**Hand-over note: hire firm, glazing equipment**

I spent the morning at their depot. They want a small tracked glazing crane with a vacuum lifter, for windows and panes that are now carried by six people. It goes out to a different crew every week, gets driven into door frames and comes back wet and dusty. Their own fitters must be able to repair it with ordinary tools.

What they need:

- **Load:** 300 kg in a factory and 150 kg on a building site, to EN 13155. Held upright and set up for lifting, that is 300 kg out to 2.2 m from the slewing centre and 150 kg out to 2.5 m, anywhere within 45° of straight ahead.
- **Height:** middle of the pane up to 2.8 m above the floor.
- **Handling:** a quarter turn either way, squaring up to a wall 40° off, and laying a pane level, glass up.
- **Typical job:** a four-light timber window, 2.1 m wide, 2.0 m high, 125 kg. A level bar crosses it 1.11 to 1.21 m above the sill. Hold it by the glass only.
- **Access:** a doorway 950 mm wide and 2 m high. Loose parts may come off by hand. Set up, it may be 2.2 m wide.
- **Transport:** at most 1,400 kg, and up a 12° trailer ramp.
- **Travel:** it must creep along with 150 kg held in front.
- **Power:** 24 V with a 3 kW drive, no exhaust, a dozen lifts per charge.
- **Safety:** hand gaps to ISO 13854 round the operator's place.

We expect 120 a year. It sells in the middle of the market: price matters, but downtime costs them more.

Our shop cuts, folds, turns, mills, welds and paints. Regular suppliers cover castings, forgings, mouldings, rubber, plating, hydraulics and electronics.

The designer's answer:

## What the load asks for

The hardest case is 300 kg at the edge of its chart. I set that edge at 2.5 m, to leave room over the 2.2 m asked. The head and cup frame add an estimated 103 kg, and the outer booms 65 kg. I take the load's centre up to 100 mm ahead of the cups.

EN 13155 settles the vacuum. On site, one circuit alone must hold twice the load: 2 × 150 × 9.81 = 2.9 kN.

## Reaching far, yet carrying close

| Choice | Taken | Rejected, and why |
|---|---|---|
| Boom | Main boom, knuckle, telescoping outer boom, bent jib | A straight telescope reaching 2.5 m closes to about 1.4 m. Level, it holds a pane no nearer than 1.6 m, too far out to carry off-centre on tracks |
| Supports | Four plug-in legs | Hinged legs of 70 mm folded beside 780 mm of track make 920 mm before any hinge; the door is 950 mm |
| Vacuum | Two circuits, each on two opposite cups | With one circuit, a single leak drops the pane |
| Boom drive | Hydraulic cylinders | The lift needs nearly 90 kN from a body about 95 mm across; a screw drive for that is heavier and dislikes shocks |

The main boom is 660 mm between pins, the telescope adds 600 mm, and the jib bends down by 57°. An upright pane reaches about 2.85 m, and its middle about 3.15 m high.

## Standing up

With 1.25 times the load, head and outer booms at 2.5 m, the tipping moment over the front jacks is about 10 kN m. Eight 20 mm plates at the tail, about 305 kg, sit 1.55 m behind that line and give 305 × 9.81 × 1.55 = 4.6 kN m. The rest of the machine gives about 5.5 kN m. So 2.5 m is the limit. On estimated weights it leaves 0.1 kN m, where 8 m/s of wind and 1° of slope ask about 0.6: keep 300 kg within 2.2 m until the machine is weighed and the chart worked out again. At the 2.2 m asked, the tipping moment is 1.5 kN m lower.

A leg is 70 × 70 × 4 mm tube. At an estimated 11.4 kN, 375 mm outside its socket, it sees 4.3 kN m and about 210 MPa. The mouth takes 2.7 times the jack load, so a 20 mm collar hoops it.

A limiter reads pressures, angles, boom length, level and legs, and holds separate charts for jacks and tracks. It allows 150 kg unless a key is turned for factory work.

## Holding the glass

A 300 mm cup seals on about 292 mm. At 70 kPa it presses with 4.7 kN and holds half that by friction. Two cups hold 4.7 kN against the 2.9 kN required, and 4.0 kN at the 60 kPa alarm. In the factory all four hold 9.4 kN against 2 × 300 × 9.81 = 5.9 kN. Friction of a half is for dry glass; wet glass must still give 0.37 at the alarm, to be measured before release.

Cup centres stand 1,426 × 926 mm apart. With the hub 950 mm above the sill, the upper cups clear the window's bar by just over 50 mm. Each cup rocks on a ball joint and floats on a spring.

## Nine drives, need against supply

| Drive | Needs | Has |
|---|---|---|
| Tracks, two | 11.3 kN × (sin 12° + 0.1) = 3.5 kN | 2 × 450 N m / 0.115 m = 7.8 kN |
| Slew | wind 0.5 + slope 0.2 kN m | 2.0 kN m, worm holds |
| Lift, 80 mm bore | 7.9 load + 3.3 head and booms = 11.2 kN m | 100 kN × 0.128 m = 12.8 kN m at least |
| Knuckle, 90/40 | 10.8 kN m, outer boom near level | about 12 kN m there |
| Telescope, 50/35 | under 11 kN with friction | 20 kN in, 27.5 kN out |
| Tilt | 0.3 t × 9.81 × 0.7 + 0.5 = 2.6 kN m | 3.0 kN m |
| Swivel | 0.3 t × 9.81 × 0.36 × sin 40° + 0.05 = 0.73 kN m, pane level and swung to the stop at 40° | 0.75 kN m; the brake holds 0.97 |
| Rotation | 0.44 kN m, gripped 150 mm off centre | 0.6 kN m |

Holding valves, spring-applied brakes and worms keep every axis still without power. Twelve M12 screws on a 260 mm circle hold the column. At 11.2 kN m the worst takes 4M/(nD) = 14 kN.

## Sliding tubes and pins

The inner boom is 60 × 120 × 4 mm. At full stroke the load hangs up to 2.0 m beyond the middle of the mouth's bearing: 5.9 kN m, or 7.8 with head and jib. That is about 195 MPa in S355.

Two polyamide saddles, 260 mm apart at full stroke, carry 30 to 34 kN. They bear on the tube's corners and leave its thin flat free. Six shimmed pads guide the other sides.

All main pins are 35 mm, in replaceable bronze bushes where the booms turn.

## Making 120 a year

Moulds and casting patterns would not pay for the large pieces. Plate and tube need only fixtures.

| Pieces | Material | Process and what it asks |
|---|---|---|
| Chassis, column, boom plates, lugs | S355 | Laser-cut, welded; pin seats reamed and slew seats milled after welding |
| Outer and inner boom, jib, legs, sleeves, arms | S355 hollow section | Sawn, drilled in a jig |
| Hood, rear door, black housing | DC01 | Laser-cut and coated; hood and housing folded |
| Walls, ballast | S235 | Laser-cut; walls folded |
| Vacuum unit's cover | Aluminium 5052 | Laser-cut, folded, corners welded |
| Pins | 42CrMo4 | Turned, hardened, ground, chromed |
| Bushes, stem guides | Phosphor bronze | Turned in one chucking |
| Saddles, pads | PA6 | Milled; saddles suit each batch of tube |
| Cup discs | Aluminium 6061 | Turned |
| Cup lips and pads | NBR | Compression-moulded in small tools |
| Sprockets | 450 HB wear plate | Laser-cut, drilled |
| Grip plate | Stainless steel 304 | Laser-cut and engraved, glued to the lifter's cover |

Bought parts include the rubber tracks, wheel motors, rollers, cylinders, rotary drives, valves, power unit, vacuum pumps, batteries and sensors.

## Hoses that follow the joints

Hoses and cables pass through the slew drive's 80 mm bore. Slack in the column serves the lift, and a loop behind it serves the knuckle cylinder. A second loop on the outer boom pays out the telescope's stroke. Two spiral cables reach the head. The vacuum supply is separate from the stop chain, so an emergency stop never releases a pane. Each lead on a vacuum board has its own plug type.

## Building and repairing it

Weld, machine and paint the frames. Fit the running gear, then slew drive and column, then batteries, hydraulics and covers. Slide the inner boom into the outer one from its tail, pin on the booms, then add jib, head and cups. Last come filling, calibration and a 125% load test.

A fitter can tension a track through a window in its frame, unbolt a pin's keeper, or change a cup lip with six screws.

## Check against the brief

| Target | Verdict |
|---|---|
| 300 kg at 2.2 m, 150 kg at 2.5 m | Met by calculation within 45° of ahead: at 2.2 m, 8.5 kN m tips against 10.1; 150 kg reaches 2.85 m; load test to come |
| Pane's middle at 2.8 m | Met, about 3.15 m |
| Quarter turn, 40° wall | Met, 95° and 40° each way |
| Pane level, glass up | Met with the outer boom at 53° or steeper |
| Four-light window | Met: 950 + 463 − 150 − 1,210 = 53 mm between upper cups and bar |
| Door 950 × 2,000 mm | Met: 840 mm over the sockets, 1,665 mm high with booms lowered, legs and cup arms off |
| 2.2 m set up | Met: 1,938 mm over the cranks |
| 1,400 kg | Estimated 1,150 kg; to be weighed |
| 12° ramp | Drive force met, 7.8 kN against 3.5; tipping to be worked out from the weighed machine, then tested, as is grip on a wet ramp (tan 12° = 0.21) |
| Creeping with 150 kg | Charted to 2.65 m within 15° of ahead; to be tested |
| 24 V, 3 kW, no exhaust | Met: two 12 V batteries, 3 kW electric pump |
| Twelve lifts | 80% of 100 Ah at 150 A runs the pump 32 minutes at most, under 3 per lift; the batteries' true capacity at 150 A and the pump's time per lift are to be worked out; to be tested |
| EN 13155 | Holding force met by calculation; to be tested |
| ISO 13854 | Met: 120 mm at the levers, and (1,185 − 1,068) × cos 27° = 104 mm between the housing's underside and the sloping hood, where a hand needs 100. Standing 60 mm lower on the column, the housing would leave little more than 50 |
| Middle price | Not costed; parts and labour at 120 a year must be priced before release |
| Wet, dust, door frames | Open: the lifter's boards have an IP66 box, but the limiter board stands bare in an unsealed housing and needs a sealed box too. The leg sockets stand 30 mm outside the tracks and meet a door frame first, so they need sloping guards ahead and behind |

Other trade-offs: the swivel stops at 40°, since a 300 kg pane lying level would ask 0.80 kN m of its 0.75 at 45°, and heavy panes must be gripped near their centre. Gripped 150 mm off it, level and swung 40°, 300 kg asks 0.3 t × 9.81 × (0.36 × sin 40° + 0.15 × cos 40°) + 0.05 = 1.07 kN m of a swivel brake that holds 0.97. An engraved plate on the lifter's cover limits the grip to 50 mm off centre for panes that are to lie level. That asks 0.84 of the brake, and the drive's 0.75 then turns 300 kg to 33°. Even with the load centred, the 125% load test would ask 1.25 × 0.75 + 0.05 = 0.99 kN m at 45°. The swivel's drive therefore has built-in stops at 40° each way, where the test asks 0.90; that the brake holds this is still to be tested. With the load 50 mm off centre, as the plate allows, the test would ask 1.25 × 0.79 + 0.05 = 1.04 kN m, so the swivel needs a stronger brake. Saddles must match their tube batch. The idler screws have low heads, 7 mm high, and end flush with the tracks; common heads of 12 mm would stand 5 mm outside, where a door frame can catch them.

design.py (build123d, millimetres) builds the pieces and their assembly, and ends with product, the parts list, where each made piece names the folder of its shop programs. Its other words: bodies: what moves as one, the first standing still; joins: how the copies of a body hold; joints: a tree, each at 0 in the pose drawn; stops: copies that meet at the end of a range; loops: pins that close a linkage; couples: gears, screws, belts and cables; cables: drawn only; order: each copy with the way it comes from, and how far; show: about six seconds of the product at work; carries: the load of its use; yearly: how many are made in a year; spec: the ratings, loads, sizes and flows of such a product; drives: what moves each axis; tools: tool points with their payload. Part 1 of 6:

FILE: design.py
"""Tracked glazing crane with an articulated boom and a four-cup vacuum lifter."""

from functools import cache
from math import acos, atan2, cos, degrees, hypot, pi, radians, sin, tan

from build123d import *


# ---- Tracks: rubber track 180 x 72 x 40
TRACK_X, TRACK_W, TRACK_PITCH, TRACK_LINKS = 300, 180, 72, 40
WHEEL_R, TRACK_T, TREAD, WHEEL_T = 110, 28, 12, 20
TEETH, TOOTH_R = 10, 124
AXLE_Z = WHEEL_R + TRACK_T
WHEELBASE = (TRACK_LINKS - TEETH) * TRACK_PITCH // 2
SPROCKET_Y = -560
IDLER_Y = SPROCKET_Y + WHEELBASE
ROLLER_R, ROLLER_YS = 57, (-350, -70, 210)
ROLLER_Z = TRACK_T + ROLLER_R
FRAME_GAP, FRAME_T, FRAME_R = 120, 10, 88
FRAME_SHIM, ROLLER_BOSS = 3, 36  # the outer plate stands this much clear of rollers and idler; shims of 2 to 4 mm fill what the weldment leaves
MOTOR_D, MOTOR_PCD, MOTOR_FLANGE, SPROCKET_PCD, SPROCKET_BORE = 110, 140, 10, 76, 50
BEARING_D, BEARING_BORE, BEARING_W, BEARING_PRESS = 52, 25, 15, 0.01  # bearing 6205-2RS in M7 and on k5
HUB_D, HUB_L, HUB_SHOULDER, SHAFT_SEAL_W = 70, 76, 15, 7  # a shaft seal 32 x 52 x 7, DIN 3760, closes each end of the hub
SPACER_D, SPACER_FLANGE_D, SPACER_FLANGE = 32, 44, 6
AXLE_L, AXLE_FLATS, AXLE_FLAT_L, AXLE_PLAY, AXLE_THREAD = 138, 20, 12, 0.4, 28  # the flats ride in the plates' slots and carry the idler's load
FRAME_NOSE, IDLER_CLAMP_D, IDLER_CLAMP_T = IDLER_Y - 45, 50, 10
TENSION_Y, TENSION_T, TENSION_M, TENSION_L, TAKE_UP = IDLER_Y - 215, 12, 16, 120, 25
FORK_W, FORK_H, FORK_L, FORK_T, FORK_PLAY, BRIDGE_T = 104, 56, 132, 10, 0.4, 15
SPANNER_WAY, SPANNER_Y, KEY_WAY = (48, 110), TENSION_Y + 41, 24

# ---- Chassis, stabilisers and ballast
DECK_Z, DECK_T = 380, 15
TUB_X, TUB_T, TUB_Z = 190, 8, 105
TUB_REAR, TUB_FRONT, TUB_NOSE, REAR_T = -740, 450, (795, 240), 20
TUB_FIXTURE = [(y, 180) for y in (-420, 0, 420)]  # behind the track frame: screws hold a side here while its edges are chamfered
CROSS, CROSS_WALL, CROSS_YS, CROSS_Z = 60, 5, (-330, 190), 180
SOCKET, SOCKET_WALL, SOCKET_X = 80, 4, 420
SOCKET_COLLAR = 20  # thick and deep: it hoops the mouth, which takes 2.7 times the jack's load
FRONT_SOCKET, REAR_SOCKET = (730, 170), (-665, DECK_Z - DECK_T - SOCKET / 2)  # low ahead of the tracks, and over their tails
BEAM, BEAM_IN, BEAM_OUT, BEAM_STOW = 70, 200, 770, 190
BEAM_DROP = (SOCKET - BEAM) / 2 - SOCKET_WALL  # a beam lies on its socket's floor until its jack bears
BEAM_PIN_X, BEAM_HOLE = 350, 15  # the hole has more play than the beam, so that the socket bears and the pin stays free
PLUNGER_M, PLUNGER_L, PLUNGER_STROKE, PLUNGER_BOSS, PLUNGER_BOSS_T = 20, 45, 12, 50, 15
SWITCH_M, THIN_NUT, LEG_SWITCH_X, SWITCH_SETBACK, SWITCH_WINDOW = 12, 6, 375, 0.3, 22
LEG_LEAD_YS, LEG_LEAD_Z = (390, -590), 320
JACK_BLOCK, JACK_M, JACK_COLLAR, JACK_SPARE, JACK_HEX = 50, 24, (38, 52), 60, 17
FOOT_D, FOOT_H, BALL_D, BALL_Z = 140, 30, 28, 20
CRANK_R, CRANK_T, CRANK_WASHER = 160, 12, (8.4, 24, 2)
FRONT_JACK, REAR_JACK = (z - BEAM_DROP + SOCKET / 2 + JACK_SPARE for _, z in (FRONT_SOCKET, REAR_SOCKET))  # from the sole to the crank
BALLAST_W, BALLAST_H, BALLAST_T, BALLAST_N, BALLAST_Z = 620, 410, 20, 8, 150
BALLAST_STUDS, STUD_L, STUD_IN, BALLAST_LEDGE = [(-120, 240), (120, 240)], 260, 43, 40

# ---- Rear body
BODY_X, BODY_REAR, BODY_FRONT, BODY_TOP = 300, -620, -290, 1120
SHOULDER_R, SEAM_Z, SKIN = 50, 960, 2
RIDGE_Y, SLOPE = -450, 27
WALL_T, WALL_LIP, WALL_FOOT = 3, 28, 35
WALL_SCREW_X, NUT_HOLE = BODY_X - 18, 8.1  # the pilot hole of a weld nut
DOOR_ZS, HOOD_SCREW_Z, HOOD_SCREW_RUN = (420, 680, 915), 1010, 125
BULKHEAD_ZS, WALL_FOOT_YS = (420, 700, 990), (-575, -482, -390)
RAIL_D, RAIL_WALL, RAIL_L, RAIL_Y, RAIL_Z = 25, 2, 470, -605, 1185
RAIL_SPAN, RAIL_CHEEK_T = 448, 4
LEVER_PITCH, LEVER_Y, LEVER_Z, LEVER_SWING = 42, -535, 1005, 10
SLOT_W, SLOT_END, SLOT_WRAP = 16, LEVER_Y + 22, 30
TRACK_LEVER_XS = [-188 + k * LEVER_PITCH for k in range(2)]
CRANE_LEVER_XS = [15 + k * LEVER_PITCH for k in range(5)]
LEVER_XS = TRACK_LEVER_XS + CRANE_LEVER_XS
LEVER_D, LEVER_BOSS, LEVER_L, LEVER_THREAD, KNOB_H = 12, 35, 160, 14, 46
LEVER_FOOT, LEVER_NECK, HUB_W = 16, 14, 20  # M12 into the lever hub and on through the lock nut
LEVER_RELIEF, FOOT_RELIEF = (6.2, 2.5), (9.6, 3)  # thread reliefs, diameter and width
SHELF_Z, SHELF_T, SHELF_YS, SHELF_SCREW_YS = 960, 4, (-530, -420), (-505, -445)
VALVE_Y, VALVE_EARS = -475, (-37, 67)
BATTERY, BATTERY_GAP, BATTERY_X, BATTERY_Y = (172, 305, 220), 8.5, -84, -455  # group 27 case
BATTERY_POLES, POLE_D, POLE_H, BOOT_H = [(55, -120), (55, 120)], 18, 18, 28  # minus, plus
BATTERY_BOLT_YS, BATTERY_BOLT_L = (BATTERY_Y - 70, BATTERY_Y + 70), 240
CLAMP_T, CLAMP_W, CLAMP_LIP = 4, 48, 40
POWER_AT, POWER_FEET = (180, -415), [(x, y) for x in (-68, 68) for y in (-103, 103)]
HOSE_WAY, HOSE_LANE = (144, -572), 12.5
CHARGER_AT, CONTACTOR_AT, FUSE_AT = (-150, 800), (30, 850), (30, 720)  # on the bulkhead
CHARGER_EARS, CONTACTOR_EARS, FUSE_EARS, EARTH_AT = 105, 38, 45, (-235, 705)
MINUS_AT, MINUS_EARS, MINUS_STUDS, MINUS_H = (-110, 680), 45, (-20, 20), 28
JUNCTION_AT, JUNCTION_EARS, JUNCTION_XS = (-120, 915), 52, [10 * (k - 3.5) for k in range(8)]
STATION_STOP_AT = (200, 880)  # on the rear door, under the operator's right hand
MASTER_AT, MASTER_EARS, MASTER_HOLE, MASTER_STUDS, MASTER_DEPTH = (-520, 690), 42, 52, (-14, 14), 36  # in the left wall, within the operator's reach
INLET_AT, SLEW_HOSE_WAY, GROMMET_D = (-400, 760), (-225, 660), 44

# ---- Slew drive and column
SLEW_Y = 120  # the housing swings past the levers, pushed forward, with more than the 100 mm that ISO 13854 asks for a hand
SLEW_STOP_R, SLEW_STOP_T, SLEW_STOP_W, SLEW_TAB_W = 268, 20, 40, 24
SLEW_H, SLEW_BORE, SLEW_SPIGOT, SLEW_PCD, SLEW_FOOT_PCD = 100, 80, 100, 260, 350
SLEW_FOOT_ANGLES = (0, 30, 150, 180, 210, 250, 290, 330)
SEAT_D, SEAT_BORE, SEAT_T, COLUMN_SEAT_D, SEAT_STOCK = 400, 290, 10, 310, 2  # both seats of the slew drive are milled flat to 0.1 after welding
SEAT_FACED_D, SEAT_LUG_PCD, BASE_FIXTURE = 410, 430, [(-165, 165), (165, 165), (0, -174)]  # the fixture's screws stand outside the cutter's way
SLEW_Z = DECK_Z + SEAT_T
COLUMN_Z, COLUMN_BASE_T, COLUMN_W, COLUMN_T, COLUMN_BACK = SLEW_Z + SLEW_H - SEAT_STOCK, 25, 152, 12, -175
COLUMN_FOOT = COLUMN_Z + COLUMN_BASE_T
ZONE_SLEW, ZONE_CAM_R, ZONE_GAP, ZONE_Z = 130, SLEW_STOP_R - 6, 3, COLUMN_Z + COLUMN_BASE_T / 2  # slewed further than this, the cam stands before the zone switch
ZONE_NOSE = SLEW_STOP_R + SLEW_STOP_T - ZONE_CAM_R - ZONE_GAP
LEVEL_AT = (0, 375)  # under the deck
WEB_T, COLUMN_WEB_H, COLUMN_LEAN = 6, 490, 11

# ---- Pose
SLEW, MAIN_ANGLE, OUTER_ANGLE, JIB_ANGLE, SWIVEL = -7, 84, 53, -4, 11

# ---- Pins and bushes: a bush closes by BUSH_CLOSE as it is pressed in, and then runs with 0.04 on the chromed pin
PIN_D, PIN_PLAY, PIN_HEAD, PIN_TAIL, PIN_FLAT = 35, 0.06, 14, 2, 11.5
KEEPER_T, KEEPER_HOLES = 4, [(26, -28), (26, 28)]
BOSS_D, BUSH_D, BUSH_L, BUSH_FLANGE_D, BUSH_FLANGE, BUSH_PRESS, BUSH_CLOSE = 60, 44, 28, 56, 3.5, 0.08, 0.06
GREASE_D, GREASE_OFFSET = 7, 18

# ---- Main boom: y along it, z toward its back
FOOT_PIN, LIFT_FOOT = (-85, 1110), (195, 555)
MAIN_L, MAIN_W, MAIN_T, MAIN_H, STRIP_H = 660, 120, 8, 124, 104
STRIP_FROM, STRIP_TO = 70, 520
LIFT_EYE, KNUCKLE_FOOT, LUG_R = (180, -92), (40, 165), 45
LIFT_CYLINDER = dict(bore=80, outside=95, rod=45, closed=475, stroke=290)
KNUCKLE_CYLINDER = dict(bore=90, outside=100, rod=40, closed=490, stroke=310)
CYLINDER_BOTTOM, PISTON_L = 45, 35
LIFT_VALVE_Y, KNUCKLE_VALVE_Y = 200, 300
SLACK_AT, SLACK_R = (-280, 795), 60  # the loop in the knuckle cylinder's hoses and lead
VALVE_PAD, VALVE_PAD_THREAD = 18, 14  # the holding valve's threads end in the welded pad, 4 mm outside the barrel

# ---- Outer boom, inner boom and jib: y along them, z toward their top
OUTER_W, OUTER_H, OUTER_WALL, OUTER_Z, OUTER_TAIL, OUTER_MOUTH = 80, 140, 5, 102, -66, 894
HEEL, HEEL_T = (-123, 132), 8
HEEL_W = OUTER_W + 2 * HEEL_T
COLLAR_T, COLLAR_TOP, COLLAR_SIDE, COLLAR_CHIN = 10, 12, 10, 25
INNER_W, INNER_H, INNER_WALL, INNER_TAIL, INNER_TIP = 60, 120, 4, -66, 955
# The greased pads stand 300 mm apart at full stroke. Each boom is shimmed to 0.3 of play a side, with 0 to 3 mm as its tubes turn out
PAD_T, PAD_W, PAD_L, PAD_LEAD, PAD_SHIM_T, PAD_SHIM_W = 3.2, 42, 60, 1, 1.5, 40
PEG_D, PEG_PLAY, PEG_H, PEG_YS = 18, 0.1, 6, (22, 46)
# Two greased saddles carry the load, in the mouth's floor and on the tail's top. They bear on the inner boom's corners, and are milled to suit each batch of tube
SADDLE_L, SADDLE_H, SADDLE_PLAY, SADDLE_RELIEF, SADDLE_LEAD, SADDLE_RAMP, PEG_LEAD = 100, 10, 0.3, 1, 5, 0.1, 0.6
SADDLE_W, SADDLE_T, SADDLE_R, SADDLE_PEG = OUTER_W - 2 * (OUTER_WALL + SADDLE_PLAY), PAD_T + PAD_SHIM_T, 2 * INNER_WALL, PEG_H - PAD_SHIM_T
TELE_CYLINDER = dict(bore=50, outside=60, rod=35, closed=935, stroke=600)
TELE_FOOT, TELE_Z, TELE_EYE_D, TELE_EYE_W, TELE_NECK = 60, 208, 40, 49, 135
TELE_LUG_T, TELE_LUG_R, TELE_PIN, TELE_HOLE = 5, 24, 20, 20.3
TELE_TIP = TELE_FOOT + TELE_CYLINDER["closed"]
REEL_Y, REEL_EARS = 740, 52
BOOM_SWITCH_AT, ZONE_BOOM = (400, 35), 45  # the tilt switch is closed while the outer boom is steeper than this
INCLINOMETER_Y, INCLINOMETER_EARS = 330, 27  # on the main boom
HOOK_PIN, HOOK_LUG_T, KNEE_T = (983, 15), 10, 5
JIB_W, JIB_H, JIB_WALL, STEM_TAIL, KNEE_Y, JIB_L = 50, 110, 4, 385, 1040, 640
JIB_PIN_Y, KNEE_R, KNEE_REACH = 932, 33, 45
TELE_LUGS = JIB_W + 2 * KNEE_T
HOSE_CLAMP_H, HOSE_DROP, HOSE_LANES = 50, 12, (16, 25, 34, 43)  # the head's four hoses, on the left side
BOOM_CLAMP, KNEE_CLAMP, JIB_CLAMP = (760, -40), (-40, 72), (330, 12)
KNEE = OUTER_ANGLE - JIB_ANGLE
JIB_PLATE_T = 12

# ---- Tilt actuator, yoke and swivel
TILT_D, TILT_W, TILT_FOOT, TILT_PCD = 150, 120, 77, 76
TILT_BOLTS = [(x, y) for x in (-39, 39) for y in (-28, 28)]
TILT_FLANGE_D, TILT_FLANGE, TONGUE_W, TONGUE_L, TONGUE_H, TONGUE_PLAY = 100, 16, 30, 70, 9, 0.4
YOKE_T, YOKE_DROP, YOKE_BASE_T, YOKE_DEPTH, YOKE_SHIM_T = 10, 130, 15, 90, 1
YOKE_GAP = TILT_W + 2 * YOKE_SHIM_T
SWIVEL_D, SWIVEL_H, PILOT_D = 96, 132, 30
SWIVEL_STOP = 40  # each way, built into the drive: further round, the load test would ask more than its brake holds
SWIVEL_BOLTS = [(x, y) for x in (-25, 25) for y in (-25, 25)]
HANGER_BOLTS = [(x, y) for x in (-14, 14) for y in (-32, 32)]

# ---- Hanger and vacuum unit: the origin lies on the swivel axis, level with the hub; y toward the glass
DROP, HANGER_CAP_T, STRAP_X, STRAP_Y, STRAP_T = 600, 12, 30, 45, 8
HANGER_TOP = DROP - YOKE_DROP - SWIVEL_H
HEX_SIDE, HEX_FLAT, HEX_H = 245, 105, 275
PLATE_Y, PLATE_T, POST_L, SHORT_POST_L = 50, 8, 150, 60
COVER_Y = PLATE_Y - POST_L - SKIN
COVER_POSTS = [(x, z) for x in (-75, 75) for z in (-243, 243)]
PUMP_AT, TANK_AT, BLOCK_AT, GAUGE_AT = (85, 142), (88, -145), (150, 0), (150, -10)  # inside the cover
PUMP_EARS, TANK_EARS, BLOCK_EARS = 72, 78, 34
LEAD_WAY, LEAD_WAY_D = (185, -42), 18
BOARD_BOX_AT, BOARD_BOX, BOARD_BOX_WALL, BOARD_STACK = (0, -195), (104, 120, 86), 4, 35  # the two lifter boards lie one over the other in a sealed box
BOARD_BOX_EARS, LID_SCREWS = ([(sx * x, sy * y) for sx in (-1, 1) for sy in (-1, 1)] for x, y in ((44, 67), (46, 54)))
LID_T, LID_THREAD, GLAND_M, GLAND_THREAD, GLAND_H, GLAND_ATS = 5, 12, 25, 8, 24, [(x, z) for z in (26, 64) for x in (-18, 18)]
GLAND_WAYS = [(x, y) for x in (-4, 4) for y in (-4, 4)]
SEAL_GAP, SEAL_SQUEEZE, STRAP_SQUEEZE, SEAL_GRIP, SEAL_LIP = 3, 1.6, 1, 6, 3  # a sponge seal closes the cover against the plate and round each strap
COVER_DEPTH, DRAIN_D, DRAIN_XS = POST_L + SKIN - SEAL_GAP, 7, (-80, 80)
RADIO_Z, PACK_Z, BOX_SCREWS = 50, -95, 30
SUPPLY_AT, DRIVE_AT, METER_AT = (-125, 115), (-85, 165), (80, 95)
BUZZER_ATS = [(-95, 55), (80, 165)]  # one for each circuit
GRIP_PLATE_AT, GRIP_PLATE = (110, -100), (100, 60, 1)  # on the cover's face, under the right gauge
HEAD_STOP_UP, HEAD_STOP_DEPTH, HEAD_INCLINOMETER_AT = 0.75, 37, (0, 140)  # the stop button stands on the cover's upper right side

# ---- Circuit boards, with the places of their plugs
BOARD_T, BOARD_LIFT = 1.6, 10
LIFTER_SIZE, LIFTER_HOLES = (90, 90), [(x, y) for x in (-40, 40) for y in (-40, 40)]
LIFTER_PLUGS = dict(supply=(0, -35), pump=(-34, -20), alarm=(-34, 0), valve=(-34, 13), enable=(-34, 26), release=(-20, 37), vacuum=(36, 19))
LIMITER_SIZE, LIMITER_HOLES = (170, 120), [(x, y) for x in (-80, 0, 80) for y in (-55, 55)]
LIMITER_SUPPLY, LIMITER_OUTPUTS = (-40, -50), [(-74, 15 * k - 35) for k in range(6)]
LIMITER_INPUTS = [(x, 12 * k - 40) for x in (6, 76) for k in range(8)] + [(-4, y) for y in (-24, -12, 16, 28)]

# ---- Rotation drive, cup frame and cups
ROTATOR_H, ROTATOR_BORE, ROTATOR_PILOT, ROTATOR_PCD = 65, 36, 48, 140
ROTATOR_CASE_ANGLES, ROTATOR_RING_ANGLES = (0, 45, 135, 180, 225, 315), (0, 70, 110, 180, 250, 290)
STOP_LUG, STOP_R, STOP_ANGLE = (30, 55, 15), 100, 117  # the lugs meet at 100 degrees each way
LIMIT_ANGLE, LIMIT_NOSE, LIMIT_HOLE = 101, 8, 12.4  # the switches see the turning lug at 95 degrees
SPIDER_Y, SPIDER_T, SPIDER_SIDE, SPIDER_RIM, HANDLE_Z = PLATE_Y + PLATE_T + ROTATOR_H, 8, 290, 24, -365
TIE_D, TIE_T = 230, 6
ARM_ANGLE, ARM_R = 33, 850
ARM_ANGLES = (ARM_ANGLE, 180 - ARM_ANGLE, 180 + ARM_ANGLE, -ARM_ANGLE)
SLEEVE, SLEEVE_WALL, SLEEVE_IN, SLEEVE_OUT, ARM_PIN_R = 50, 4, 55, 340, 305
ARM, ARM_WALL, ARM_IN, ARM_OUT, ARM_STEP, ARM_HOSE_R = 40, 3, 120, 885, 60, 720
LOCK_PIN_D, LOCK_HOLE = 12, 12.4
TUBE_PLAY = 0.6  # of a tube in a cut window; it is welded lying on one side of it
GLASS_Y, CUP_D, CUP_H = 260, 300, 24
DISC_D, DISC_T, DISC_HUB_D, DISC_HUB_H, CUP_PCD, CUP_PORT_R = 270, 10, 66, 12, 180, 58
LIP_T, LAND_H, LAND_D, RING_T, RING_OUT, RING_IN = 4, 3.3, 196, 6, 224, 160  # the ring seats on the land and squeezes the lip by 17%
RIB_RS, RIB_NOTCH, RIB_TOP = (115, 127), 6, CUP_H - 1.5
CUP_PAD_T, CUP_PAD_RS, CUP_PAD_RIB, CUP_PAD_PORT = 4, (18, 44, 72), (10, 6), 14  # ribs that bear the glass inside the lip's own, 45 mm apart at most
SCREW_SEAL = (6.7, 10, 1)  # bonded seal: bore, outside, thickness
RACE_D, RACE_W, PIVOT_D, PIVOT_W = 35, 12, 29, 16  # spherical plain bearing GE 20, ISO 12240-1: the cup rocks 6 degrees on it
POCKET_D, POCKET_H, CUP_CAP_T, CUP_CAP_BORE, CUP_CAP_PCD, CUP_CAP_THREAD = 30, 21, 4, 28, 52, 14
STEM_D, STEM_PLAY, STEM_PRESS, STEM_M, STEM_HEAD_D, STEM_HEAD, STEM_THREAD = 20, 0.1, 0.02, 16, 25, 4, 30
STEM_KEY, STEM_SOCKET, STEM_DRILL, STEM_WASHER = 8, 8, 13, (17, 40, 6)  # an 8 mm key, ISO 2936, holds the stem while its nut is turned
STEM_RELIEF, STEM_LAND = (13, 3), 1.5  # a plain land ahead of the relief centres the washer
GUIDE_D, GUIDE_PLAY, GUIDE_FLANGE, GUIDE_NOSE = 25, 0.05, 3, 28
SPRING_D, SPRING_WIRE, SPRING_FREE = 40, 3.5, 56
ARM_Y = SPIDER_Y + SPIDER_T + SLEEVE / 2
SPRING_L = GLASS_Y - CUP_H - DISC_HUB_H - CUP_CAP_T - GUIDE_FLANGE - ARM_Y - ARM / 2
STEM_L = (RACE_W + PIVOT_W) // 2 + CUP_CAP_T + SPRING_L + GUIDE_FLANGE + ARM

# ---- Black housing and instrument panel, on the column
HOUSING_RISE = 60  # housing, panel and mount stand this much above the heights given here, and so pass the hood with 104 mm, where ISO 13854 asks 100 for a hand
HOUSING_XS, HOUSING_ZS, HOUSING_R, HOUSING_TUCK = (84, 372), (1125, 1450), 65, (35, 100)
MOUNT_Y, MOUNT_T = -168, 8
HOUSING_Y = MOUNT_Y - POST_L - SKIN
HOUSING_X = sum(HOUSING_XS) / 2
HOUSING_POSTS = [(HOUSING_X + x, z) for x in (-122, 122) for z in (1250, 1360)]
LAMPS = [(HOUSING_X + 43 * (k - 1.5), 1360) for k in range(4)]
EYE_X, EYE_DOWN, EYE_R, EYE_WING, EYE_H, EYE_T, EYE_SCREWS = 236, 66, 25, 88, 62, 4, [(-45, -16), (45, -16)]
PANEL_XS, PANEL_TOP = (120, 372), 1605
PANEL_Y = MOUNT_Y - SHORT_POST_L - SKIN
PANEL_POSTS = [(138, 1468), (354, 1587)]
DIAL_AT, STOP_AT, SWITCHES = (196, 1534), (312, 1525), [(256 + 38 * k, 1479) for k in range(3)]
MODE_KEY_Z, MODE_KEY_DEPTH = 1555, 32  # in the panel's right flange
HATCH_AT, HATCH, HATCH_WINDOW, HATCH_SCREWS = (-228, 1372), (104, 70), (58, 48), 41
LIMITER_AT, RELAY_AT, RELAY_EARS = (205, 1300), (322, 1300), 42
TERMINALS_AT, TERMINALS_EARS, TERMINALS_H, TERMINAL_XS = (285, 1185), 64, 18, [7 * (k - 7.5) for k in range(16)]
SELECTOR_AT, SELECTOR_EARS, REGULATOR_ATS, REGULATOR_EARS = (210, 1400), 45, [(175, 1300), (240, 1300)], 33  # on the mount's far side
MOUNT_WAYS = [(305, 1405), (270, 1570), (170, 1170)]
DEVICE_M, DEVICE_HOLE = 22, 22.5  # 22 mm panel devices, IEC 60947-5-1

# ---- The window that it carries
WINDOW_XS, WINDOW_ZS, WINDOW_BAR, WINDOW_DEPTH, WINDOW_PROUD = (-1095, 1020), (-900, 1075), 78, 80, 30
MULLION_XS, TRANSOM_ZS, SASH, PANE_T = (-110, 35), (214, 306), 52, 24

# ---- Load charts of the limiter
# For each sector of the slew, to so many degrees from straight ahead, the greatest radius of the cups' centre with each load; 0 forbids the load there.
# Every point stands with 1.25 times the weight of load, head and booms, the load 100 mm ahead of the cups at the worst tilt and swivel, 8 m/s of wind on 4.2 m2,
# and the greatest slope, on tipping lines through the jacks' spindles, or through the rims of rollers, idlers and sprockets
RATED_KG, SITE_KG, FULL_REACH = 300, 150, 3250
CHART_KG = (RATED_KG, 225, SITE_KG, 75, 0)
WORK_SLEW, SLEW_END = 120, 170  # beyond WORK_SLEW lies the lever station: no load, and the outer boom 5 degrees steeper than ZONE_BOOM
CHARTS = {
    "jacks": {"slope": 1, "radii": {45: (2500, 2950, FULL_REACH, FULL_REACH, FULL_REACH), WORK_SLEW: (2150, 2550, 3100, FULL_REACH, FULL_REACH), SLEW_END: (0, 0, 0, 0, 2550)}},
    "tracks": {"slope": 2, "radii": {15: (1750, 2100, 2650, FULL_REACH, FULL_REACH), 45: (900, 1100, 1350, 1950, FULL_REACH), WORK_SLEW: (0, 900, 1100, 1350, 2300), SLEW_END: (0, 0, 0, 0, 1800)}},
}

PITCH = {3: 0.5, 4: 0.7, 5: 0.8, 6: 1, 8: 1.25, 10: 1.5, 12: 1.75, 16: 2, 20: 2.5, 24: 3}
CLEAR = {3: 3.4, 4: 4.5, 5: 5.5, 6: 6.6, 8: 9, 10: 11, 12: 13.5, 16: 17.5, 20: 22}
G14, G18 = 13.157, 9.728  # pipe threads G1/4 and G1/8, ISO 228
EDGE_BREAK = 0.3  # at 45 degrees, on cut edges that a hand meets: routed on large plates, tumbled on small pieces, and drawn where it is filed by hand
CUT = Mode.SUBTRACT
SIDE, FRONT = Plane.YZ.location, Plane.XZ.location
FLIP = Rot(180, 0, 0)


# ---------------------------------------------------------------- drawing aids
def polar(r, angle, about=(0, 0)):
    return about[0] + r * cos(radians(angle)), about[1] + r * sin(radians(angle))


def ring_of(d, angles):
    return [polar(d / 2, a) for a in angles]


def turned(point, angle, about):
    """A point of a link, seen from the frame in which the link stands at that angle."""
    return polar(hypot(*point), angle + degrees(atan2(point[1], point[0])), about)


def outline(*corners):
    """A face through corners (x, y) or (x, y, radius)."""
    points, runs = [Vector(c[0], c[1]) for c in corners], []
    for k, corner in enumerate(corners):
        p, r = points[k], corner[2] if len(corner) > 2 else 0
        a, b = (points[k - 1] - p).normalized(), (points[(k + 1) % len(points)] - p).normalized()
        half = acos(a.dot(b)) / 2
        runs.append([p + a * (r / tan(half)), p + (a + b).normalized() * (r / sin(half) - r), p + b * (r / tan(half))] if r else [p])
    return joined(runs)


def wrap(*circles):
    """A face whose edge runs anticlockwise round circles (x, y, radius); a negative radius is a hollow."""
    tangents = []
    for (x0, y0, r0), (x1, y1, r1) in zip(circles, circles[1:] + circles[:1]):
        angle = degrees(atan2(y1 - y0, x1 - x0) - acos((r0 - r1) / hypot(x1 - x0, y1 - y0)))
        tangents.append(angle)
    runs = []
    for k, (x, y, r) in enumerate(circles):
        a, b = tangents[k - 1], tangents[k]
        sweep = (b - a) % 360 if r > 0 else -((a - b) % 360)
        runs.append([Vector(polar(r, t, (x, y))) for t in (a, a + sweep / 2, b)] if r else [Vector(x, y)])
    return joined(runs)


def joined(runs):
    edges = []
    for run, following in zip(runs, runs[1:] + runs[:1]):
        if len(run) == 3:
            edges.append(Edge.make_three_point_arc(*run))
        if (run[-1] - following[0]).length > 1e-6:
            edges.append(Edge.make_line(run[-1], following[0]))
    face = Face(Wire(edges))
    return face if face.normal_at().Z > 0 else -face


def inset(corners, t):
    """The corners of an open line moved by t to its right."""
    points = [Vector(c[0], c[1]) for c in corners]
    normals = [(b - a).normalized().cross(Vector(0, 0, 1)) for a, b in zip(points, points[1:])]
    moved = []
    for corner, p, a, b in zip(corners, points, normals[:1] + normals, normals + normals[-1:]):
        q = p + (a + b) * (t / (1 + a.dot(b)))
        moved.append((q.X, q.Y, corner[2] - t) if len(corner) > 2 else (q.X, q.Y))
    return moved


def strip(corners, t):
    """The section of a sheet that is bent clockwise along its outer line."""
    return outline(*corners, *inset(corners, t)[::-1])


def holes(d, places):
    with Locations(*places):
        Circle(d / 2, mode=CUT)


def block(xs, ys, zs, mode=Mode.ADD):
    with Locations((sum(xs) / 2, sum(ys) / 2, sum(zs) / 2)):
        Box(abs(xs[1] - xs[0]), abs(ys[1] - ys[0]), abs(zs[1] - zs[0]), mode=mode)


def rod(d, a, b, mode=Mode.ADD):
    way = Vector(b) - Vector(a)
    with Locations(Plane(a, z_dir=way)):
        Cylinder(d / 2, way.length, align=(Align.CENTER, Align.CENTER, Align.MIN), mode=mode)


def upright(d, z0, z1, places=((0, 0),), mode=Mode.ADD):
    with Locations(*[(x, y, (z0 + z1) / 2) for x, y in places]):
        Cylinder(d / 2, abs(z1 - z0), mode=mode)


def across(d, width, y=0, z=0, mode=Mode.ADD):
    rod(d, (-width / 2, y, z), (width / 2, y, z), mode)


def hexagon(flats, z0, z1, mode=Mode.ADD):
    extrude(Pos(0, 0, z0) * outline(*ring_of(flats / cos(pi / 6), range(0, 360, 60))), z1 - z0, dir=(0, 0, 1), mode=mode)


def spun(*corners, mode=Mode.ADD):
    """Revolves a profile (radius, z) about z."""
    revolve(Plane.XZ * outline(*corners), Axis.Z, mode=mode)


def relief(d, width, z):
    spun((d / 2, z), (d, z), (d, z + width), (d / 2, z + width), mode=CUT)


def break_edges(part, t):
    """Chamfers outline and windows on both sides of a sheet t thick; round holes are left to their screws and devices."""
    skins = [face for face in part.faces() if all(abs(edge.length - t) > 0.01 for edge in face.edges())]
    edges = [edge for face in skins for edge in face.edges()]
    chamfer([edge for edge in edges if edges.count(edge) == 1 and not edge.is_closed], EDGE_BREAK)


def tube(w, h, wall, y0, y1):
    """Cold-formed hollow section along y, w wide and h high, with its sawn ends deburred."""
    with BuildSketch(Plane.XZ.offset(-y1)) as section:
        RectangleRounded(w, h, 2 * wall)
        RectangleRounded(w - 2 * wall, h - 2 * wall, wall, mode=CUT)
    ends = extrude(section.sketch, y1 - y0).faces().filter_by(Axis.Y)
    chamfer(ends.edges(), EDGE_BREAK)


def flange(a, b, height, t, relief=True):
    """Folds a flange up from a sheet on z = 0. Its outer face stands on a to b, with the sheet to the left."""
    way = Vector(b) - Vector(a)
    edge = Plane(a, x_dir=Vector(0, 0, -1).cross(way), z_dir=-way)
    reach = 3 * t if relief else 2 * t
    if relief:
        extrude(edge.offset(t) * outline((-reach, -t), (t, -t), (t, 2 * t), (-reach, 2 * t)), way.length + 2 * t, dir=way, mode=CUT)
    extrude(edge * strip([(0, height), (0, 0, 2 * t), (-reach, 0)], t), way.length, dir=way)


def tray(corners, depth, t, closed=False):
    """A sheet tray with a flange on every side; the corners run anticlockwise round its outside. Closed, the flanges meet edge to edge for a corner weld."""
    floor, inside = (inset([corners[-1], *corners, corners[0]], -k * t)[1:-1] for k in (2, 1))
    extrude(outline(*floor), t)
    for a, b, p, q in zip(floor, floor[1:] + floor[:1], inside, inside[1:] + inside[:1]):
        way = (Vector(b) - Vector(a)).normalized()
        out = way.cross(Vector(0, 0, 2 * t))
        flange(Vector(a) + out + way * 0.5, Vector(b) + out - way * 0.5, depth, t, relief=False)
        if closed:
            p, q = Vector(p) + way * 0.1, Vector(q) - way * 0.1
            extrude(Pos(0, 0, 2.5 * t) * outline(*[(v.X, v.Y) for v in (p, q, q + out / 2, p + out / 2)]), depth - 2.5 * t, dir=(0, 0, 1))


def keeper_holes(pin, angle):
    return [turned(h, angle, pin) for h in KEEPER_HOLES]


def pin_seats(seats):
    for pin, angle in seats:
        holes(PIN_D, [pin])
        holes(8, keeper_holes(pin, angle))


def pair(at, apart, upright_pair=False):
    return [(at[0], at[1] + s * apart) if upright_pair else (at[0] + s * apart, at[1]) for s in (-1, 1)]


def both(at):
    return [(-at[0], at[1]), at]


# Each pin, and the side of it on which its keeper lies
COLUMN_SEATS = [(FOOT_PIN, -90), (LIFT_FOOT, 135)]
MAIN_SEATS = [((MAIN_L, 0), 180), (LIFT_EYE, 90), (KNUCKLE_FOOT, -90)]
HEEL_SEATS = [(HEEL, -20)]
MOTOR_BOLTS = ring_of(MOTOR_PCD, range(45, 360, 90))
SPROCKET_BOLTS = ring_of(SPROCKET_PCD, range(90, 450, 72))
SLEW_FOOT_BOLTS = ring_of(SLEW_FOOT_PCD, SLEW_FOOT_ANGLES)
SEAT_LUGS = ring_of(SEAT_LUG_PCD, range(45, 360, 90))
COLUMN_BOLTS = ring_of(SLEW_PCD, range(15, 360, 30))
YOKE_BOLTS = ring_of(TILT_PCD, (-35, 0, 35, 145, 180, 215))
ROTATOR_CASE_BOLTS = ring_of(ROTATOR_PCD, ROTATOR_CASE_ANGLES)
ROTATOR_RING_BOLTS = ring_of(ROTATOR_PCD, ROTATOR_RING_ANGLES)
CUP_BOLTS = ring_of(CUP_PCD, range(30, 360, 60))
CUP_CAP_BOLTS = ring_of(CUP_CAP_PCD, range(45, 360, 90))
LIMIT_ATS = ring_of(2 * STOP_R + STOP_LUG[2], (90 - LIMIT_ANGLE, 90 + LIMIT_ANGLE))
HEXAGON = [(HEX_FLAT, -HEX_H), (HEX_SIDE, 0), (HEX_FLAT, HEX_H), (-HEX_FLAT, HEX_H), (-HEX_SIDE, 0), (-HEX_FLAT, -HEX_H)]
VALVE_BOLTS = [(x, VALVE_Y) for xs in (TRACK_LEVER_XS, CRANE_LEVER_XS) for x in (xs[0] + VALVE_EARS[0], xs[-1] + VALVE_EARS[1])]
POWER_BOLTS = [(POWER_AT[0] + x, POWER_AT[1] + y) for x, y in POWER_FEET]
ELECTRIC_SCREWS = pair(CHARGER_AT, CHARGER_EARS) + pair(CONTACTOR_AT, CONTACTOR_EARS) + pair(FUSE_AT, FUSE_EARS) + pair(MINUS_AT, MINUS_EARS) + pair(JUNCTION_AT, JUNCTION_EARS)
LEFT_WALL_WAYS = [(DEVICE_HOLE, [INLET_AT]), (MASTER_HOLE, [MASTER_AT]), (NUT_HOLE, pair(MASTER_AT, MASTER_EARS))]
VACUUM_SCREWS = [p for at, ears in ((PUMP_AT, PUMP_EARS), (TANK_AT, TANK_EARS), (BLOCK_AT, BLOCK_EARS)) for q in both(at) for p in pair(q, ears, True)]
BOX_SCREW_ATS = pair((0, RADIO_Z), BOX_SCREWS, True) + pair((0, PACK_Z), BOX_SCREWS, True)
COVER_DEVICES = [*both(GAUGE_AT), *BUZZER_ATS, METER_AT, SUPPLY_AT, DRIVE_AT]
HEAD_STOP = Plane((HEAD_STOP_UP * (HEX_SIDE - HEX_FLAT) - HEX_SIDE, HEAD_STOP_UP * HEX_H, HEAD_STOP_DEPTH), z_dir=(-HEX_H, HEX_SIDE - HEX_FLAT, 0)).location
MODE_KEY = Plane((-PANEL_XS[1], MODE_KEY_Z, MODE_KEY_DEPTH), z_dir=(-1, 0, 0)).location
HEAD_VALVE_SCREWS = pair(SELECTOR_AT, SELECTOR_EARS) + [p for at in REGULATOR_ATS for p in pair(at, REGULATOR_EARS, True)]
TERMINAL_SCREWS = pair(TERMINALS_AT, TERMINALS_EARS) + pair(RELAY_AT, RELAY_EARS, True)
HOOD_LINE = [(BODY_REAR, SEAM_Z + 1), (BODY_REAR, BODY_TOP, SHOULDER_R), (RIDGE_Y, BODY_TOP, 2 * SKIN), polar((BODY_FRONT - RIDGE_Y) / cos(radians(SLOPE)), -SLOPE, (RIDGE_Y, BODY_TOP))]
HOUSING_LINE = [(MOUNT_Y, HOUSING_ZS[0]), (HOUSING_Y + HOUSING_TUCK[0], HOUSING_ZS[0], 2 * SKIN), (HOUSING_Y, HOUSING_ZS[0] + HOUSING_TUCK[1], 2 * SKIN), (HOUSING_Y, HOUSING_ZS[1], HOUSING_R), (MOUNT_Y, HOUSING_ZS[1])]
TUCK = Pos(EYE_X, HOUSING_Y, HOUSING_ZS[0] + HOUSING_TUCK[1]) * Rot(degrees(atan2(*HOUSING_TUCK)), 0, 0) * FRONT * Pos(0, -EYE_DOWN, 0)
HOOD_SCREW = polar(HOOD_SCREW_RUN, -SLOPE, (RIDGE_Y, BODY_TOP))


def around(at, pattern):
    return [(at[0] + x, at[1] + y) for x, y in pattern]


# ---------------------------------------------------------------- chassis and running gear
def make_deck():
    nose = TUB_X + 25
    with BuildPart() as part:
        with BuildSketch():
            add(outline((-BODY_X, TUB_REAR, 15), (BODY_X, TUB_REAR, 15), (BODY_X, BODY_FRONT + 20, 20), (nose, -170, 40), (nose, TUB_FRONT, 15),
                        (-nose, TUB_FRONT, 15), (-nose, -170, 40), (-BODY_X, BODY_FRONT + 20, 20)))
            with Locations((0, SLEW_Y)):
                Circle(SLEW_BORE / 2, mode=CUT)
                holes(12, SLEW_FOOT_BOLTS)
            with Locations(HOSE_WAY):
                RectangleRounded(92, 64, 8, mode=CUT)
            holes(8, POWER_BOLTS + [(BATTERY_X, y) for y in BATTERY_BOLT_YS] + [(s * WALL_SCREW_X, y) for s in (-1, 1) for y in WALL_FOOT_YS])
            holes(5, pair(LEVEL_AT, INCLINOMETER_EARS))
        extrude(amount=DECK_T)
    return part.part


def make_slew_seat():
    """Welded to the deck inside and out, and then faced; the drive's screws pass through it into the deck."""
    with BuildPart() as part:
        with BuildSketch():
            Circle(SEAT_D / 2)
            with PolarLocations(SEAT_LUG_PCD / 2 - 10, len(SEAT_LUGS), start_angle=45):
                SlotCenterToCenter(20, 24)
            Circle(SEAT_BORE / 2, mode=CUT)
            holes(CLEAR[12], SLEW_FOOT_BOLTS)
            holes(CLEAR[6], SEAT_LUGS)
        extrude(amount=SEAT_T + SEAT_STOCK)
        upright(SEAT_FACED_D, SEAT_T, SEAT_T + SEAT_STOCK, mode=CUT)
    return part.part


def make_slew_stop():
    """The tab on the column's base meets it 3 degrees past each end of the slew; it carries the zone switch."""
    half, neck, top = SLEW_STOP_W / 2, COLUMN_Z - DECK_Z - 10, ZONE_Z - DECK_Z + 20
    with BuildPart() as part:
        with BuildSketch():
            add(outline((-50, 0), (50, 0), (half, neck, 20), (half, top, 5), (-half, top, 5), (-half, neck, 20)))
            holes(SWITCH_M, [(0, ZONE_Z - DECK_Z)])
        extrude(amount=SLEW_STOP_T)
    return part.part


def make_chassis_side():
    top, arm = DECK_Z - DECK_T, TUB_REAR - BALLAST_N * BALLAST_T - BALLAST_LEDGE
    with BuildPart() as part:
        with BuildSketch():
            add(outline((arm, TUB_Z, 20), (TUB_NOSE[0], TUB_Z, 20), (*TUB_NOSE, 20), (TUB_FRONT - 5, top), (TUB_REAR, top), (TUB_REAR, BALLAST_Z), (arm, BALLAST_Z)))
            with Locations((REAR_SOCKET[0], top)):
                Rectangle(SOCKET + TUBE_PLAY, 2 * SOCKET, mode=CUT)
            with Locations(Pos(*FRONT_SOCKET) * Pos(0, -TUBE_PLAY / 2)):
                RectangleRounded(SOCKET + TUBE_PLAY, SOCKET + TUBE_PLAY, 2 * SOCKET_WALL, mode=CUT)
            with Locations(*[(y, CROSS_Z + TUBE_PLAY / 2) for y in CROSS_YS]):
                RectangleRounded(CROSS + TUBE_PLAY, CROSS + TUBE_PLAY, 2 * CROSS_WALL, mode=CUT)
            with Locations((SPROCKET_Y, AXLE_Z - 40)):
                SlotCenterToCenter(80, MOTOR_D + 10, rotation=90, mode=CUT)
            with Locations((IDLER_Y, AXLE_Z)):
                SlotCenterToCenter(2 * TAKE_UP, KEY_WAY, mode=CUT)  # for the idler's inner screw and its key
            holes(LEAD_WAY_D, [(y, LEG_LEAD_Z) for y in LEG_LEAD_YS])
            holes(CLEAR[6], TUB_FIXTURE)
        extrude(amount=TUB_T)
    return part.part


def make_rear_plate():
    with BuildPart() as part:
        with BuildSketch():
            add(outline((-TUB_X, BALLAST_Z), (TUB_X, BALLAST_Z), (TUB_X, DECK_Z - DECK_T), (-TUB_X, DECK_Z - DECK_T)))
            holes(20, BALLAST_STUDS)
        extrude(amount=REAR_T)
    return part.part


def make_front_plate():
    with BuildPart() as part:
        with BuildSketch():
            add(outline((-TUB_X, TUB_Z + 45), (TUB_X, TUB_Z + 45), (TUB_X, DECK_Z - DECK_T), (-TUB_X, DECK_Z - DECK_T)))
            holes(50, pair((0, 210), 120))  # lashing eyes
        extrude(amount=TUB_T)
        chamfer(part.faces().filter_by(Axis.Z).edges(), EDGE_BREAK)
    return part.part


def make_cross_tube():
    half = TRACK_X + FRAME_GAP / 2 + FRAME_SHIM
    with BuildPart() as part:
        tube(CROSS, CROSS, CROSS_WALL, -half, half)
    return part.part


def track_plate(tail):
    """What the two plates of a track frame share: roller holes and the idler's slot, which is open to the front."""
    with BuildSketch() as plate:
        add(wrap((tail, AXLE_Z, FRAME_R), (FRAME_NOSE, AXLE_Z, FRAME_R)))
        holes(CLEAR[12], [(y, ROLLER_Z) for y in ROLLER_YS])
        with Locations((IDLER_Y - TAKE_UP - 16, AXLE_Z)):
            SlotOverall(2 * FRAME_R, AXLE_FLATS + AXLE_PLAY, align=(Align.MIN, Align.CENTER), mode=CUT)
    return plate.sketch


def make_inner_track_plate():
    with BuildPart() as part:
        with BuildSketch():
            add(track_plate(SPROCKET_Y))
            with Locations(*[(y, CROSS_Z + TUBE_PLAY / 2) for y in CROSS_YS]):
                RectangleRounded(CROSS + TUBE_PLAY, CROSS + TUBE_PLAY, 2 * CROSS_WALL, mode=CUT)
            with Locations((SPROCKET_Y, AXLE_Z)):
                Circle(MOTOR_D / 2 + 0.2, mode=CUT)
                holes(10, MOTOR_BOLTS)
        extrude(amount=FRAME_T)
    return part.part


def make_outer_track_plate():
    with BuildPart() as part:
        with BuildSketch():
            add(track_plate(CROSS_YS[0] - 10))
            holes(12.5, [(y, CROSS_Z) for y in CROSS_YS])  # vents of the cross tubes
            with Locations((SPANNER_Y, AXLE_Z)):
                RectangleRounded(*SPANNER_WAY, 12, mode=CUT)  # a spanner reaches the tension nuts with the track on
        extrude(amount=FRAME_T)
        break_edges(part, FRAME_T)
    return part.part


def make_tension_plate():
    with BuildPart() as part:
        with BuildSketch():
            with Locations((FRAME_SHIM / 2, 0)):
                Rectangle(FRAME_GAP + FRAME_SHIM, 90)
            Circle(CLEAR[TENSION_M] / 2, mode=CUT)
        extrude(amount=TENSION_T)
    return part.part


def make_fork_arm():
    """x runs forward from the idler's axis; the jaw pushes a spacer of the axle."""
    half = FORK_H / 2
    with BuildPart() as part:
        with BuildSketch():
            add(outline((-FORK_L, -half), (14, -half, 5), (14, half, 5), (-FORK_L, half)))
            with Locations((FORK_PLAY / 2 + half, 0)):
                SlotCenterToCenter(FORK_H, SPACER_D + FORK_PLAY, mode=CUT)
        extrude(amount=FORK_T)
    return part.part


def make_fork_bridge():
    with BuildPart() as part:
        with BuildSketch():
            Rectangle(FORK_W + 10, FORK_H)
            Circle(TENSION_M / 2, mode=CUT)
        extrude(amount=BRIDGE_T)
    return part.part


def make_sprocket():
    with BuildPart() as part:
        with BuildSketch():
            Circle(WHEEL_R)
            with PolarLocations(0, TEETH, start_angle=90):
                add(outline((WHEEL_R - 4, -18), (TOOTH_R + 2, -7), (TOOTH_R + 2, 7), (WHEEL_R - 4, 18)))
            Circle(TOOTH_R, mode=Mode.INTERSECT)
            Circle(SPROCKET_BORE / 2 + 0.2, mode=CUT)
            holes(CLEAR[10], SPROCKET_BOLTS)
            holes(30, ring_of(148, range(54, 414, 72)))
        extrude(amount=WHEEL_T)
    return part.part


def make_idler_disc():
    """Its rim has the sprocket's root radius: it runs on the track's links, level with the rollers."""
    with BuildPart() as part:
        with BuildSketch():
            Circle(WHEEL_R)
            Circle(HUB_D / 2 + 0.1, mode=CUT)
            holes(36, ring_of(145, range(54, 414, 72)))
        extrude(amount=WHEEL_T)
    return part.part


def make_idler_hub():
    """Each seat takes a bearing and a shaft seal; both are bored once the disc is welded on."""
    half, seat, web = HUB_L / 2, (BEARING_D - BEARING_PRESS) / 2, 22
    with BuildPart() as part:
        spun((seat + 0.5, -half), (HUB_D / 2 - 1, -half), (HUB_D / 2, 1 - half), (HUB_D / 2, half - 1), (HUB_D / 2 - 1, half), (seat + 0.5, half), (seat, half - 0.5),
             (seat, HUB_SHOULDER), (web, HUB_SHOULDER), (web, -HUB_SHOULDER), (seat, -HUB_SHOULDER), (seat, 0.5 - half))
    return part.part


def make_idler_axle():
    half = AXLE_L / 2
    with BuildPart() as part:
        upright(BEARING_BORE + BEARING_PRESS, -half, half)
        chamfer(part.edges().filter_by(GeomType.CIRCLE), 1)
        upright(SPACER_D, -HUB_SHOULDER, HUB_SHOULDER)
        for s in (-1, 1):
            upright(12, s * half, s * (half - AXLE_THREAD), mode=CUT)
            upright(10.2, s * half, s * (half - AXLE_THREAD - 3), mode=CUT)
            for flank in (-1, 1):
                block((-SPACER_D, SPACER_D), (flank * AXLE_FLATS / 2, flank * SPACER_D), (s * half, s * (half - AXLE_FLAT_L)), CUT)
    return part.part


def make_idler_spacer():
    """The flange, at z = 0, spans the plate's slot; the seal's lip runs on the sleeve."""
    with BuildPart() as part:
        upright(SPACER_FLANGE_D, 0, SPACER_FLANGE)
        upright(SPACER_D, 0, FRAME_GAP / 2 - HUB_SHOULDER - BEARING_W)
        upright(BEARING_BORE + 0.2, 0, FRAME_GAP, mode=CUT)
        chamfer(part.edges().filter_by(GeomType.CIRCLE).group_by(Axis.Z)[0] + part.edges().filter_by(GeomType.CIRCLE).group_by(Axis.Z)[-1], 0.5)
    return part.part


def make_idler_clamp():
    """Spans the plate's slot under the head of the idler's screw."""
    with BuildPart() as part:
        upright(IDLER_CLAMP_D, 0, IDLER_CLAMP_T)
        Hole(CLEAR[12] / 2)
    return part.part

def make_idler_shim():
    """Drops in over the axle from above, and hangs on its flat."""
    half, jaw, top = SPACER_FLANGE_D / 2, (BEARING_BORE + AXLE_PLAY) / 2, AXLE_FLATS / 2
    with BuildPart() as part:
        with BuildSketch():
            add(outline((-half, -half, 3), (half, -half, 3), (half, half, 8), (10, FRAME_R, 5), (-10, FRAME_R, 5), (-half, half, 8)))
            add(outline((-jaw, -FRAME_R), (jaw, -FRAME_R), (jaw, top, 2), (-jaw, top, 2)), mode=CUT)
        extrude(amount=FRAME_SHIM)
    return part.part


def make_roller_shim():
    """Goes in from below by its tab, once the roller is in its place."""
    with BuildPart() as part:
        with BuildSketch():
            add(wrap((0, 0, ROLLER_BOSS / 2), (0, -30, 8)))
            Circle(CLEAR[12] / 2, mode=CUT)
        extrude(amount=FRAME_SHIM)
    return part.part


def make_stabiliser_socket():
    """The plungers stand on its +x side."""
    with BuildPart() as part:
        tube(SOCKET, SOCKET, SOCKET_WALL, -SOCKET_X, SOCKET_X)
        for s in (-1, 1):
            rod(BEAM_HOLE, (0, s * BEAM_PIN_X, 0), (SOCKET, s * BEAM_PIN_X, 0), CUT)
        upright(SWITCH_M, 0, SOCKET, pair((0, 0), LEG_SWITCH_X, True), CUT)
    return part.part


def make_socket_collar():
    """It is welded lying on the socket's roof, outboard of the track."""
    with BuildPart() as part:
        with BuildSketch():
            RectangleRounded(SOCKET + 2 * SOCKET_COLLAR, SOCKET + 2 * SOCKET_COLLAR, 2 * SOCKET_WALL + SOCKET_COLLAR)
            with Locations((0, -TUBE_PLAY / 2)):
                RectangleRounded(SOCKET + TUBE_PLAY, SOCKET + TUBE_PLAY, 2 * SOCKET_WALL, mode=CUT)
        extrude(amount=SOCKET_COLLAR)
    return part.part


def make_plunger_boss():
    with BuildPart() as part:
        with BuildSketch():
            RectangleRounded(PLUNGER_BOSS, PLUNGER_BOSS, 8)
            Circle(PLUNGER_M / 2, mode=CUT)
        extrude(amount=PLUNGER_BOSS_T)
    return part.part


def make_stabiliser_beam():
    """A jack that bears lifts the beam against the leg switch; pushed in, the beam has a window there and leaves the switch open."""
    with BuildPart() as part:
        tube(BEAM, BEAM, SOCKET_WALL, BEAM_IN, BEAM_OUT)
        for y in (BEAM_PIN_X, BEAM_PIN_X + BEAM_STOW):
            across(BEAM_HOLE, BEAM, y, mode=CUT)
        upright(SWITCH_WINDOW, 0, BEAM, [(0, LEG_SWITCH_X + BEAM_STOW)], CUT)
    return part.part


def make_jack_block():
    with BuildPart() as part:
        Box(SOCKET, JACK_BLOCK, SOCKET)
        Hole(JACK_M / 2)
    return part.part


def make_jack_crank():
    with BuildPart() as part:
        extrude(wrap((0, 0, 22), (0, CRANK_R, 14)), CRANK_T)
        hexagon(JACK_HEX + 0.3, 0, CRANK_T, CUT)
        upright(8, 0, CRANK_T, [(0, CRANK_R)], CUT)
    return part.part


def make_ballast_plate():
    with BuildPart() as part:
        with BuildSketch():
            with Locations((0, BALLAST_Z + BALLAST_H / 2)):
                RectangleRounded(BALLAST_W, BALLAST_H, 40)
            holes(CLEAR[20], BALLAST_STUDS)
            with Locations(*pair((0, BALLAST_Z + BALLAST_H - 45), 170)):
                SlotOverall(120, 36, mode=CUT)  # hand holes
        extrude(amount=BALLAST_T)
        break_edges(part, BALLAST_T)
    return part.part


# ---------------------------------------------------------------- rear body
def make_left_wall():
    """Lies flat: x is the machine's y, y its height, and the flanges point inward."""
    line = inset(HOOD_LINE, SKIN)
    rear, front, ridge = line[0][0], BODY_FRONT - WALL_T, line[2][:2]
    eave = (front, ridge[1] - (front - ridge[0]) * tan(radians(SLOPE)))
    screw = polar(SKIN, -90 - SLOPE, HOOD_SCREW)
    depth = BODY_X - WALL_SCREW_X
    with BuildPart() as part:
        with BuildSketch():
            add(outline((rear, DECK_Z), (front, DECK_Z), eave, (*ridge, SKIN), line[1]))
            holes(CLEAR[6], [(y, SHELF_Z - 26) for y in SHELF_SCREW_YS])
            for d, places in LEFT_WALL_WAYS:
                holes(d, places)
        extrude(amount=WALL_T)
        flange((rear + 20, DECK_Z), (front - 20, DECK_Z), WALL_FOOT, WALL_T)
        flange((front, DECK_Z + 20), (front, eave[1] - 25), WALL_LIP, WALL_T)
        flange(polar(25, -SLOPE, screw), polar(-35, -SLOPE, screw), WALL_LIP, WALL_T)
        flange((rear, BODY_TOP - SHOULDER_R - 15), (rear, DECK_Z + 20), WALL_LIP, WALL_T)
        for y in WALL_FOOT_YS:
            rod(CLEAR[8], (y, DECK_Z, depth), (y, DECK_Z + WALL_T, depth), CUT)
        for z in (*DOOR_ZS, HOOD_SCREW_Z):
            rod(NUT_HOLE, (rear, z, depth), (rear + WALL_T, z, depth), CUT)
        for z in BULKHEAD_ZS:
            rod(NUT_HOLE, (front, z, depth), (front - WALL_T, z, depth), CUT)
        rod(NUT_HOLE, (*screw, depth), (*polar(WALL_T, -90 - SLOPE, screw), depth), CUT)
    return part.part


def make_right_wall():
    with BuildPart() as part:
        add(make_left_wall())
        for d, places in LEFT_WALL_WAYS:
            upright(d, 0, WALL_T, places)
        mirror(about=Plane.YZ, mode=Mode.REPLACE)
    return part.part


def make_bulkhead():
    top = HOOD_LINE[-1][1] - 4
    with BuildPart() as part:
        with BuildSketch():
            add(outline((-BODY_X, DECK_Z, 3), (BODY_X, DECK_Z, 3), (BODY_X, top, 3), (-BODY_X, top, 3)))
            holes(CLEAR[6], [(s * WALL_SCREW_X, z) for s in (-1, 1) for z in BULKHEAD_ZS])
            holes(NUT_HOLE, ELECTRIC_SCREWS + [EARTH_AT])
            holes(GROMMET_D, [SLEW_HOSE_WAY])
            with Locations((POWER_AT[0], 860)), GridLocations(0, 20, 1, 7):
                SlotOverall(120, 8, mode=CUT)  # vents of the pump motor
        extrude(amount=WALL_T)
    return part.part
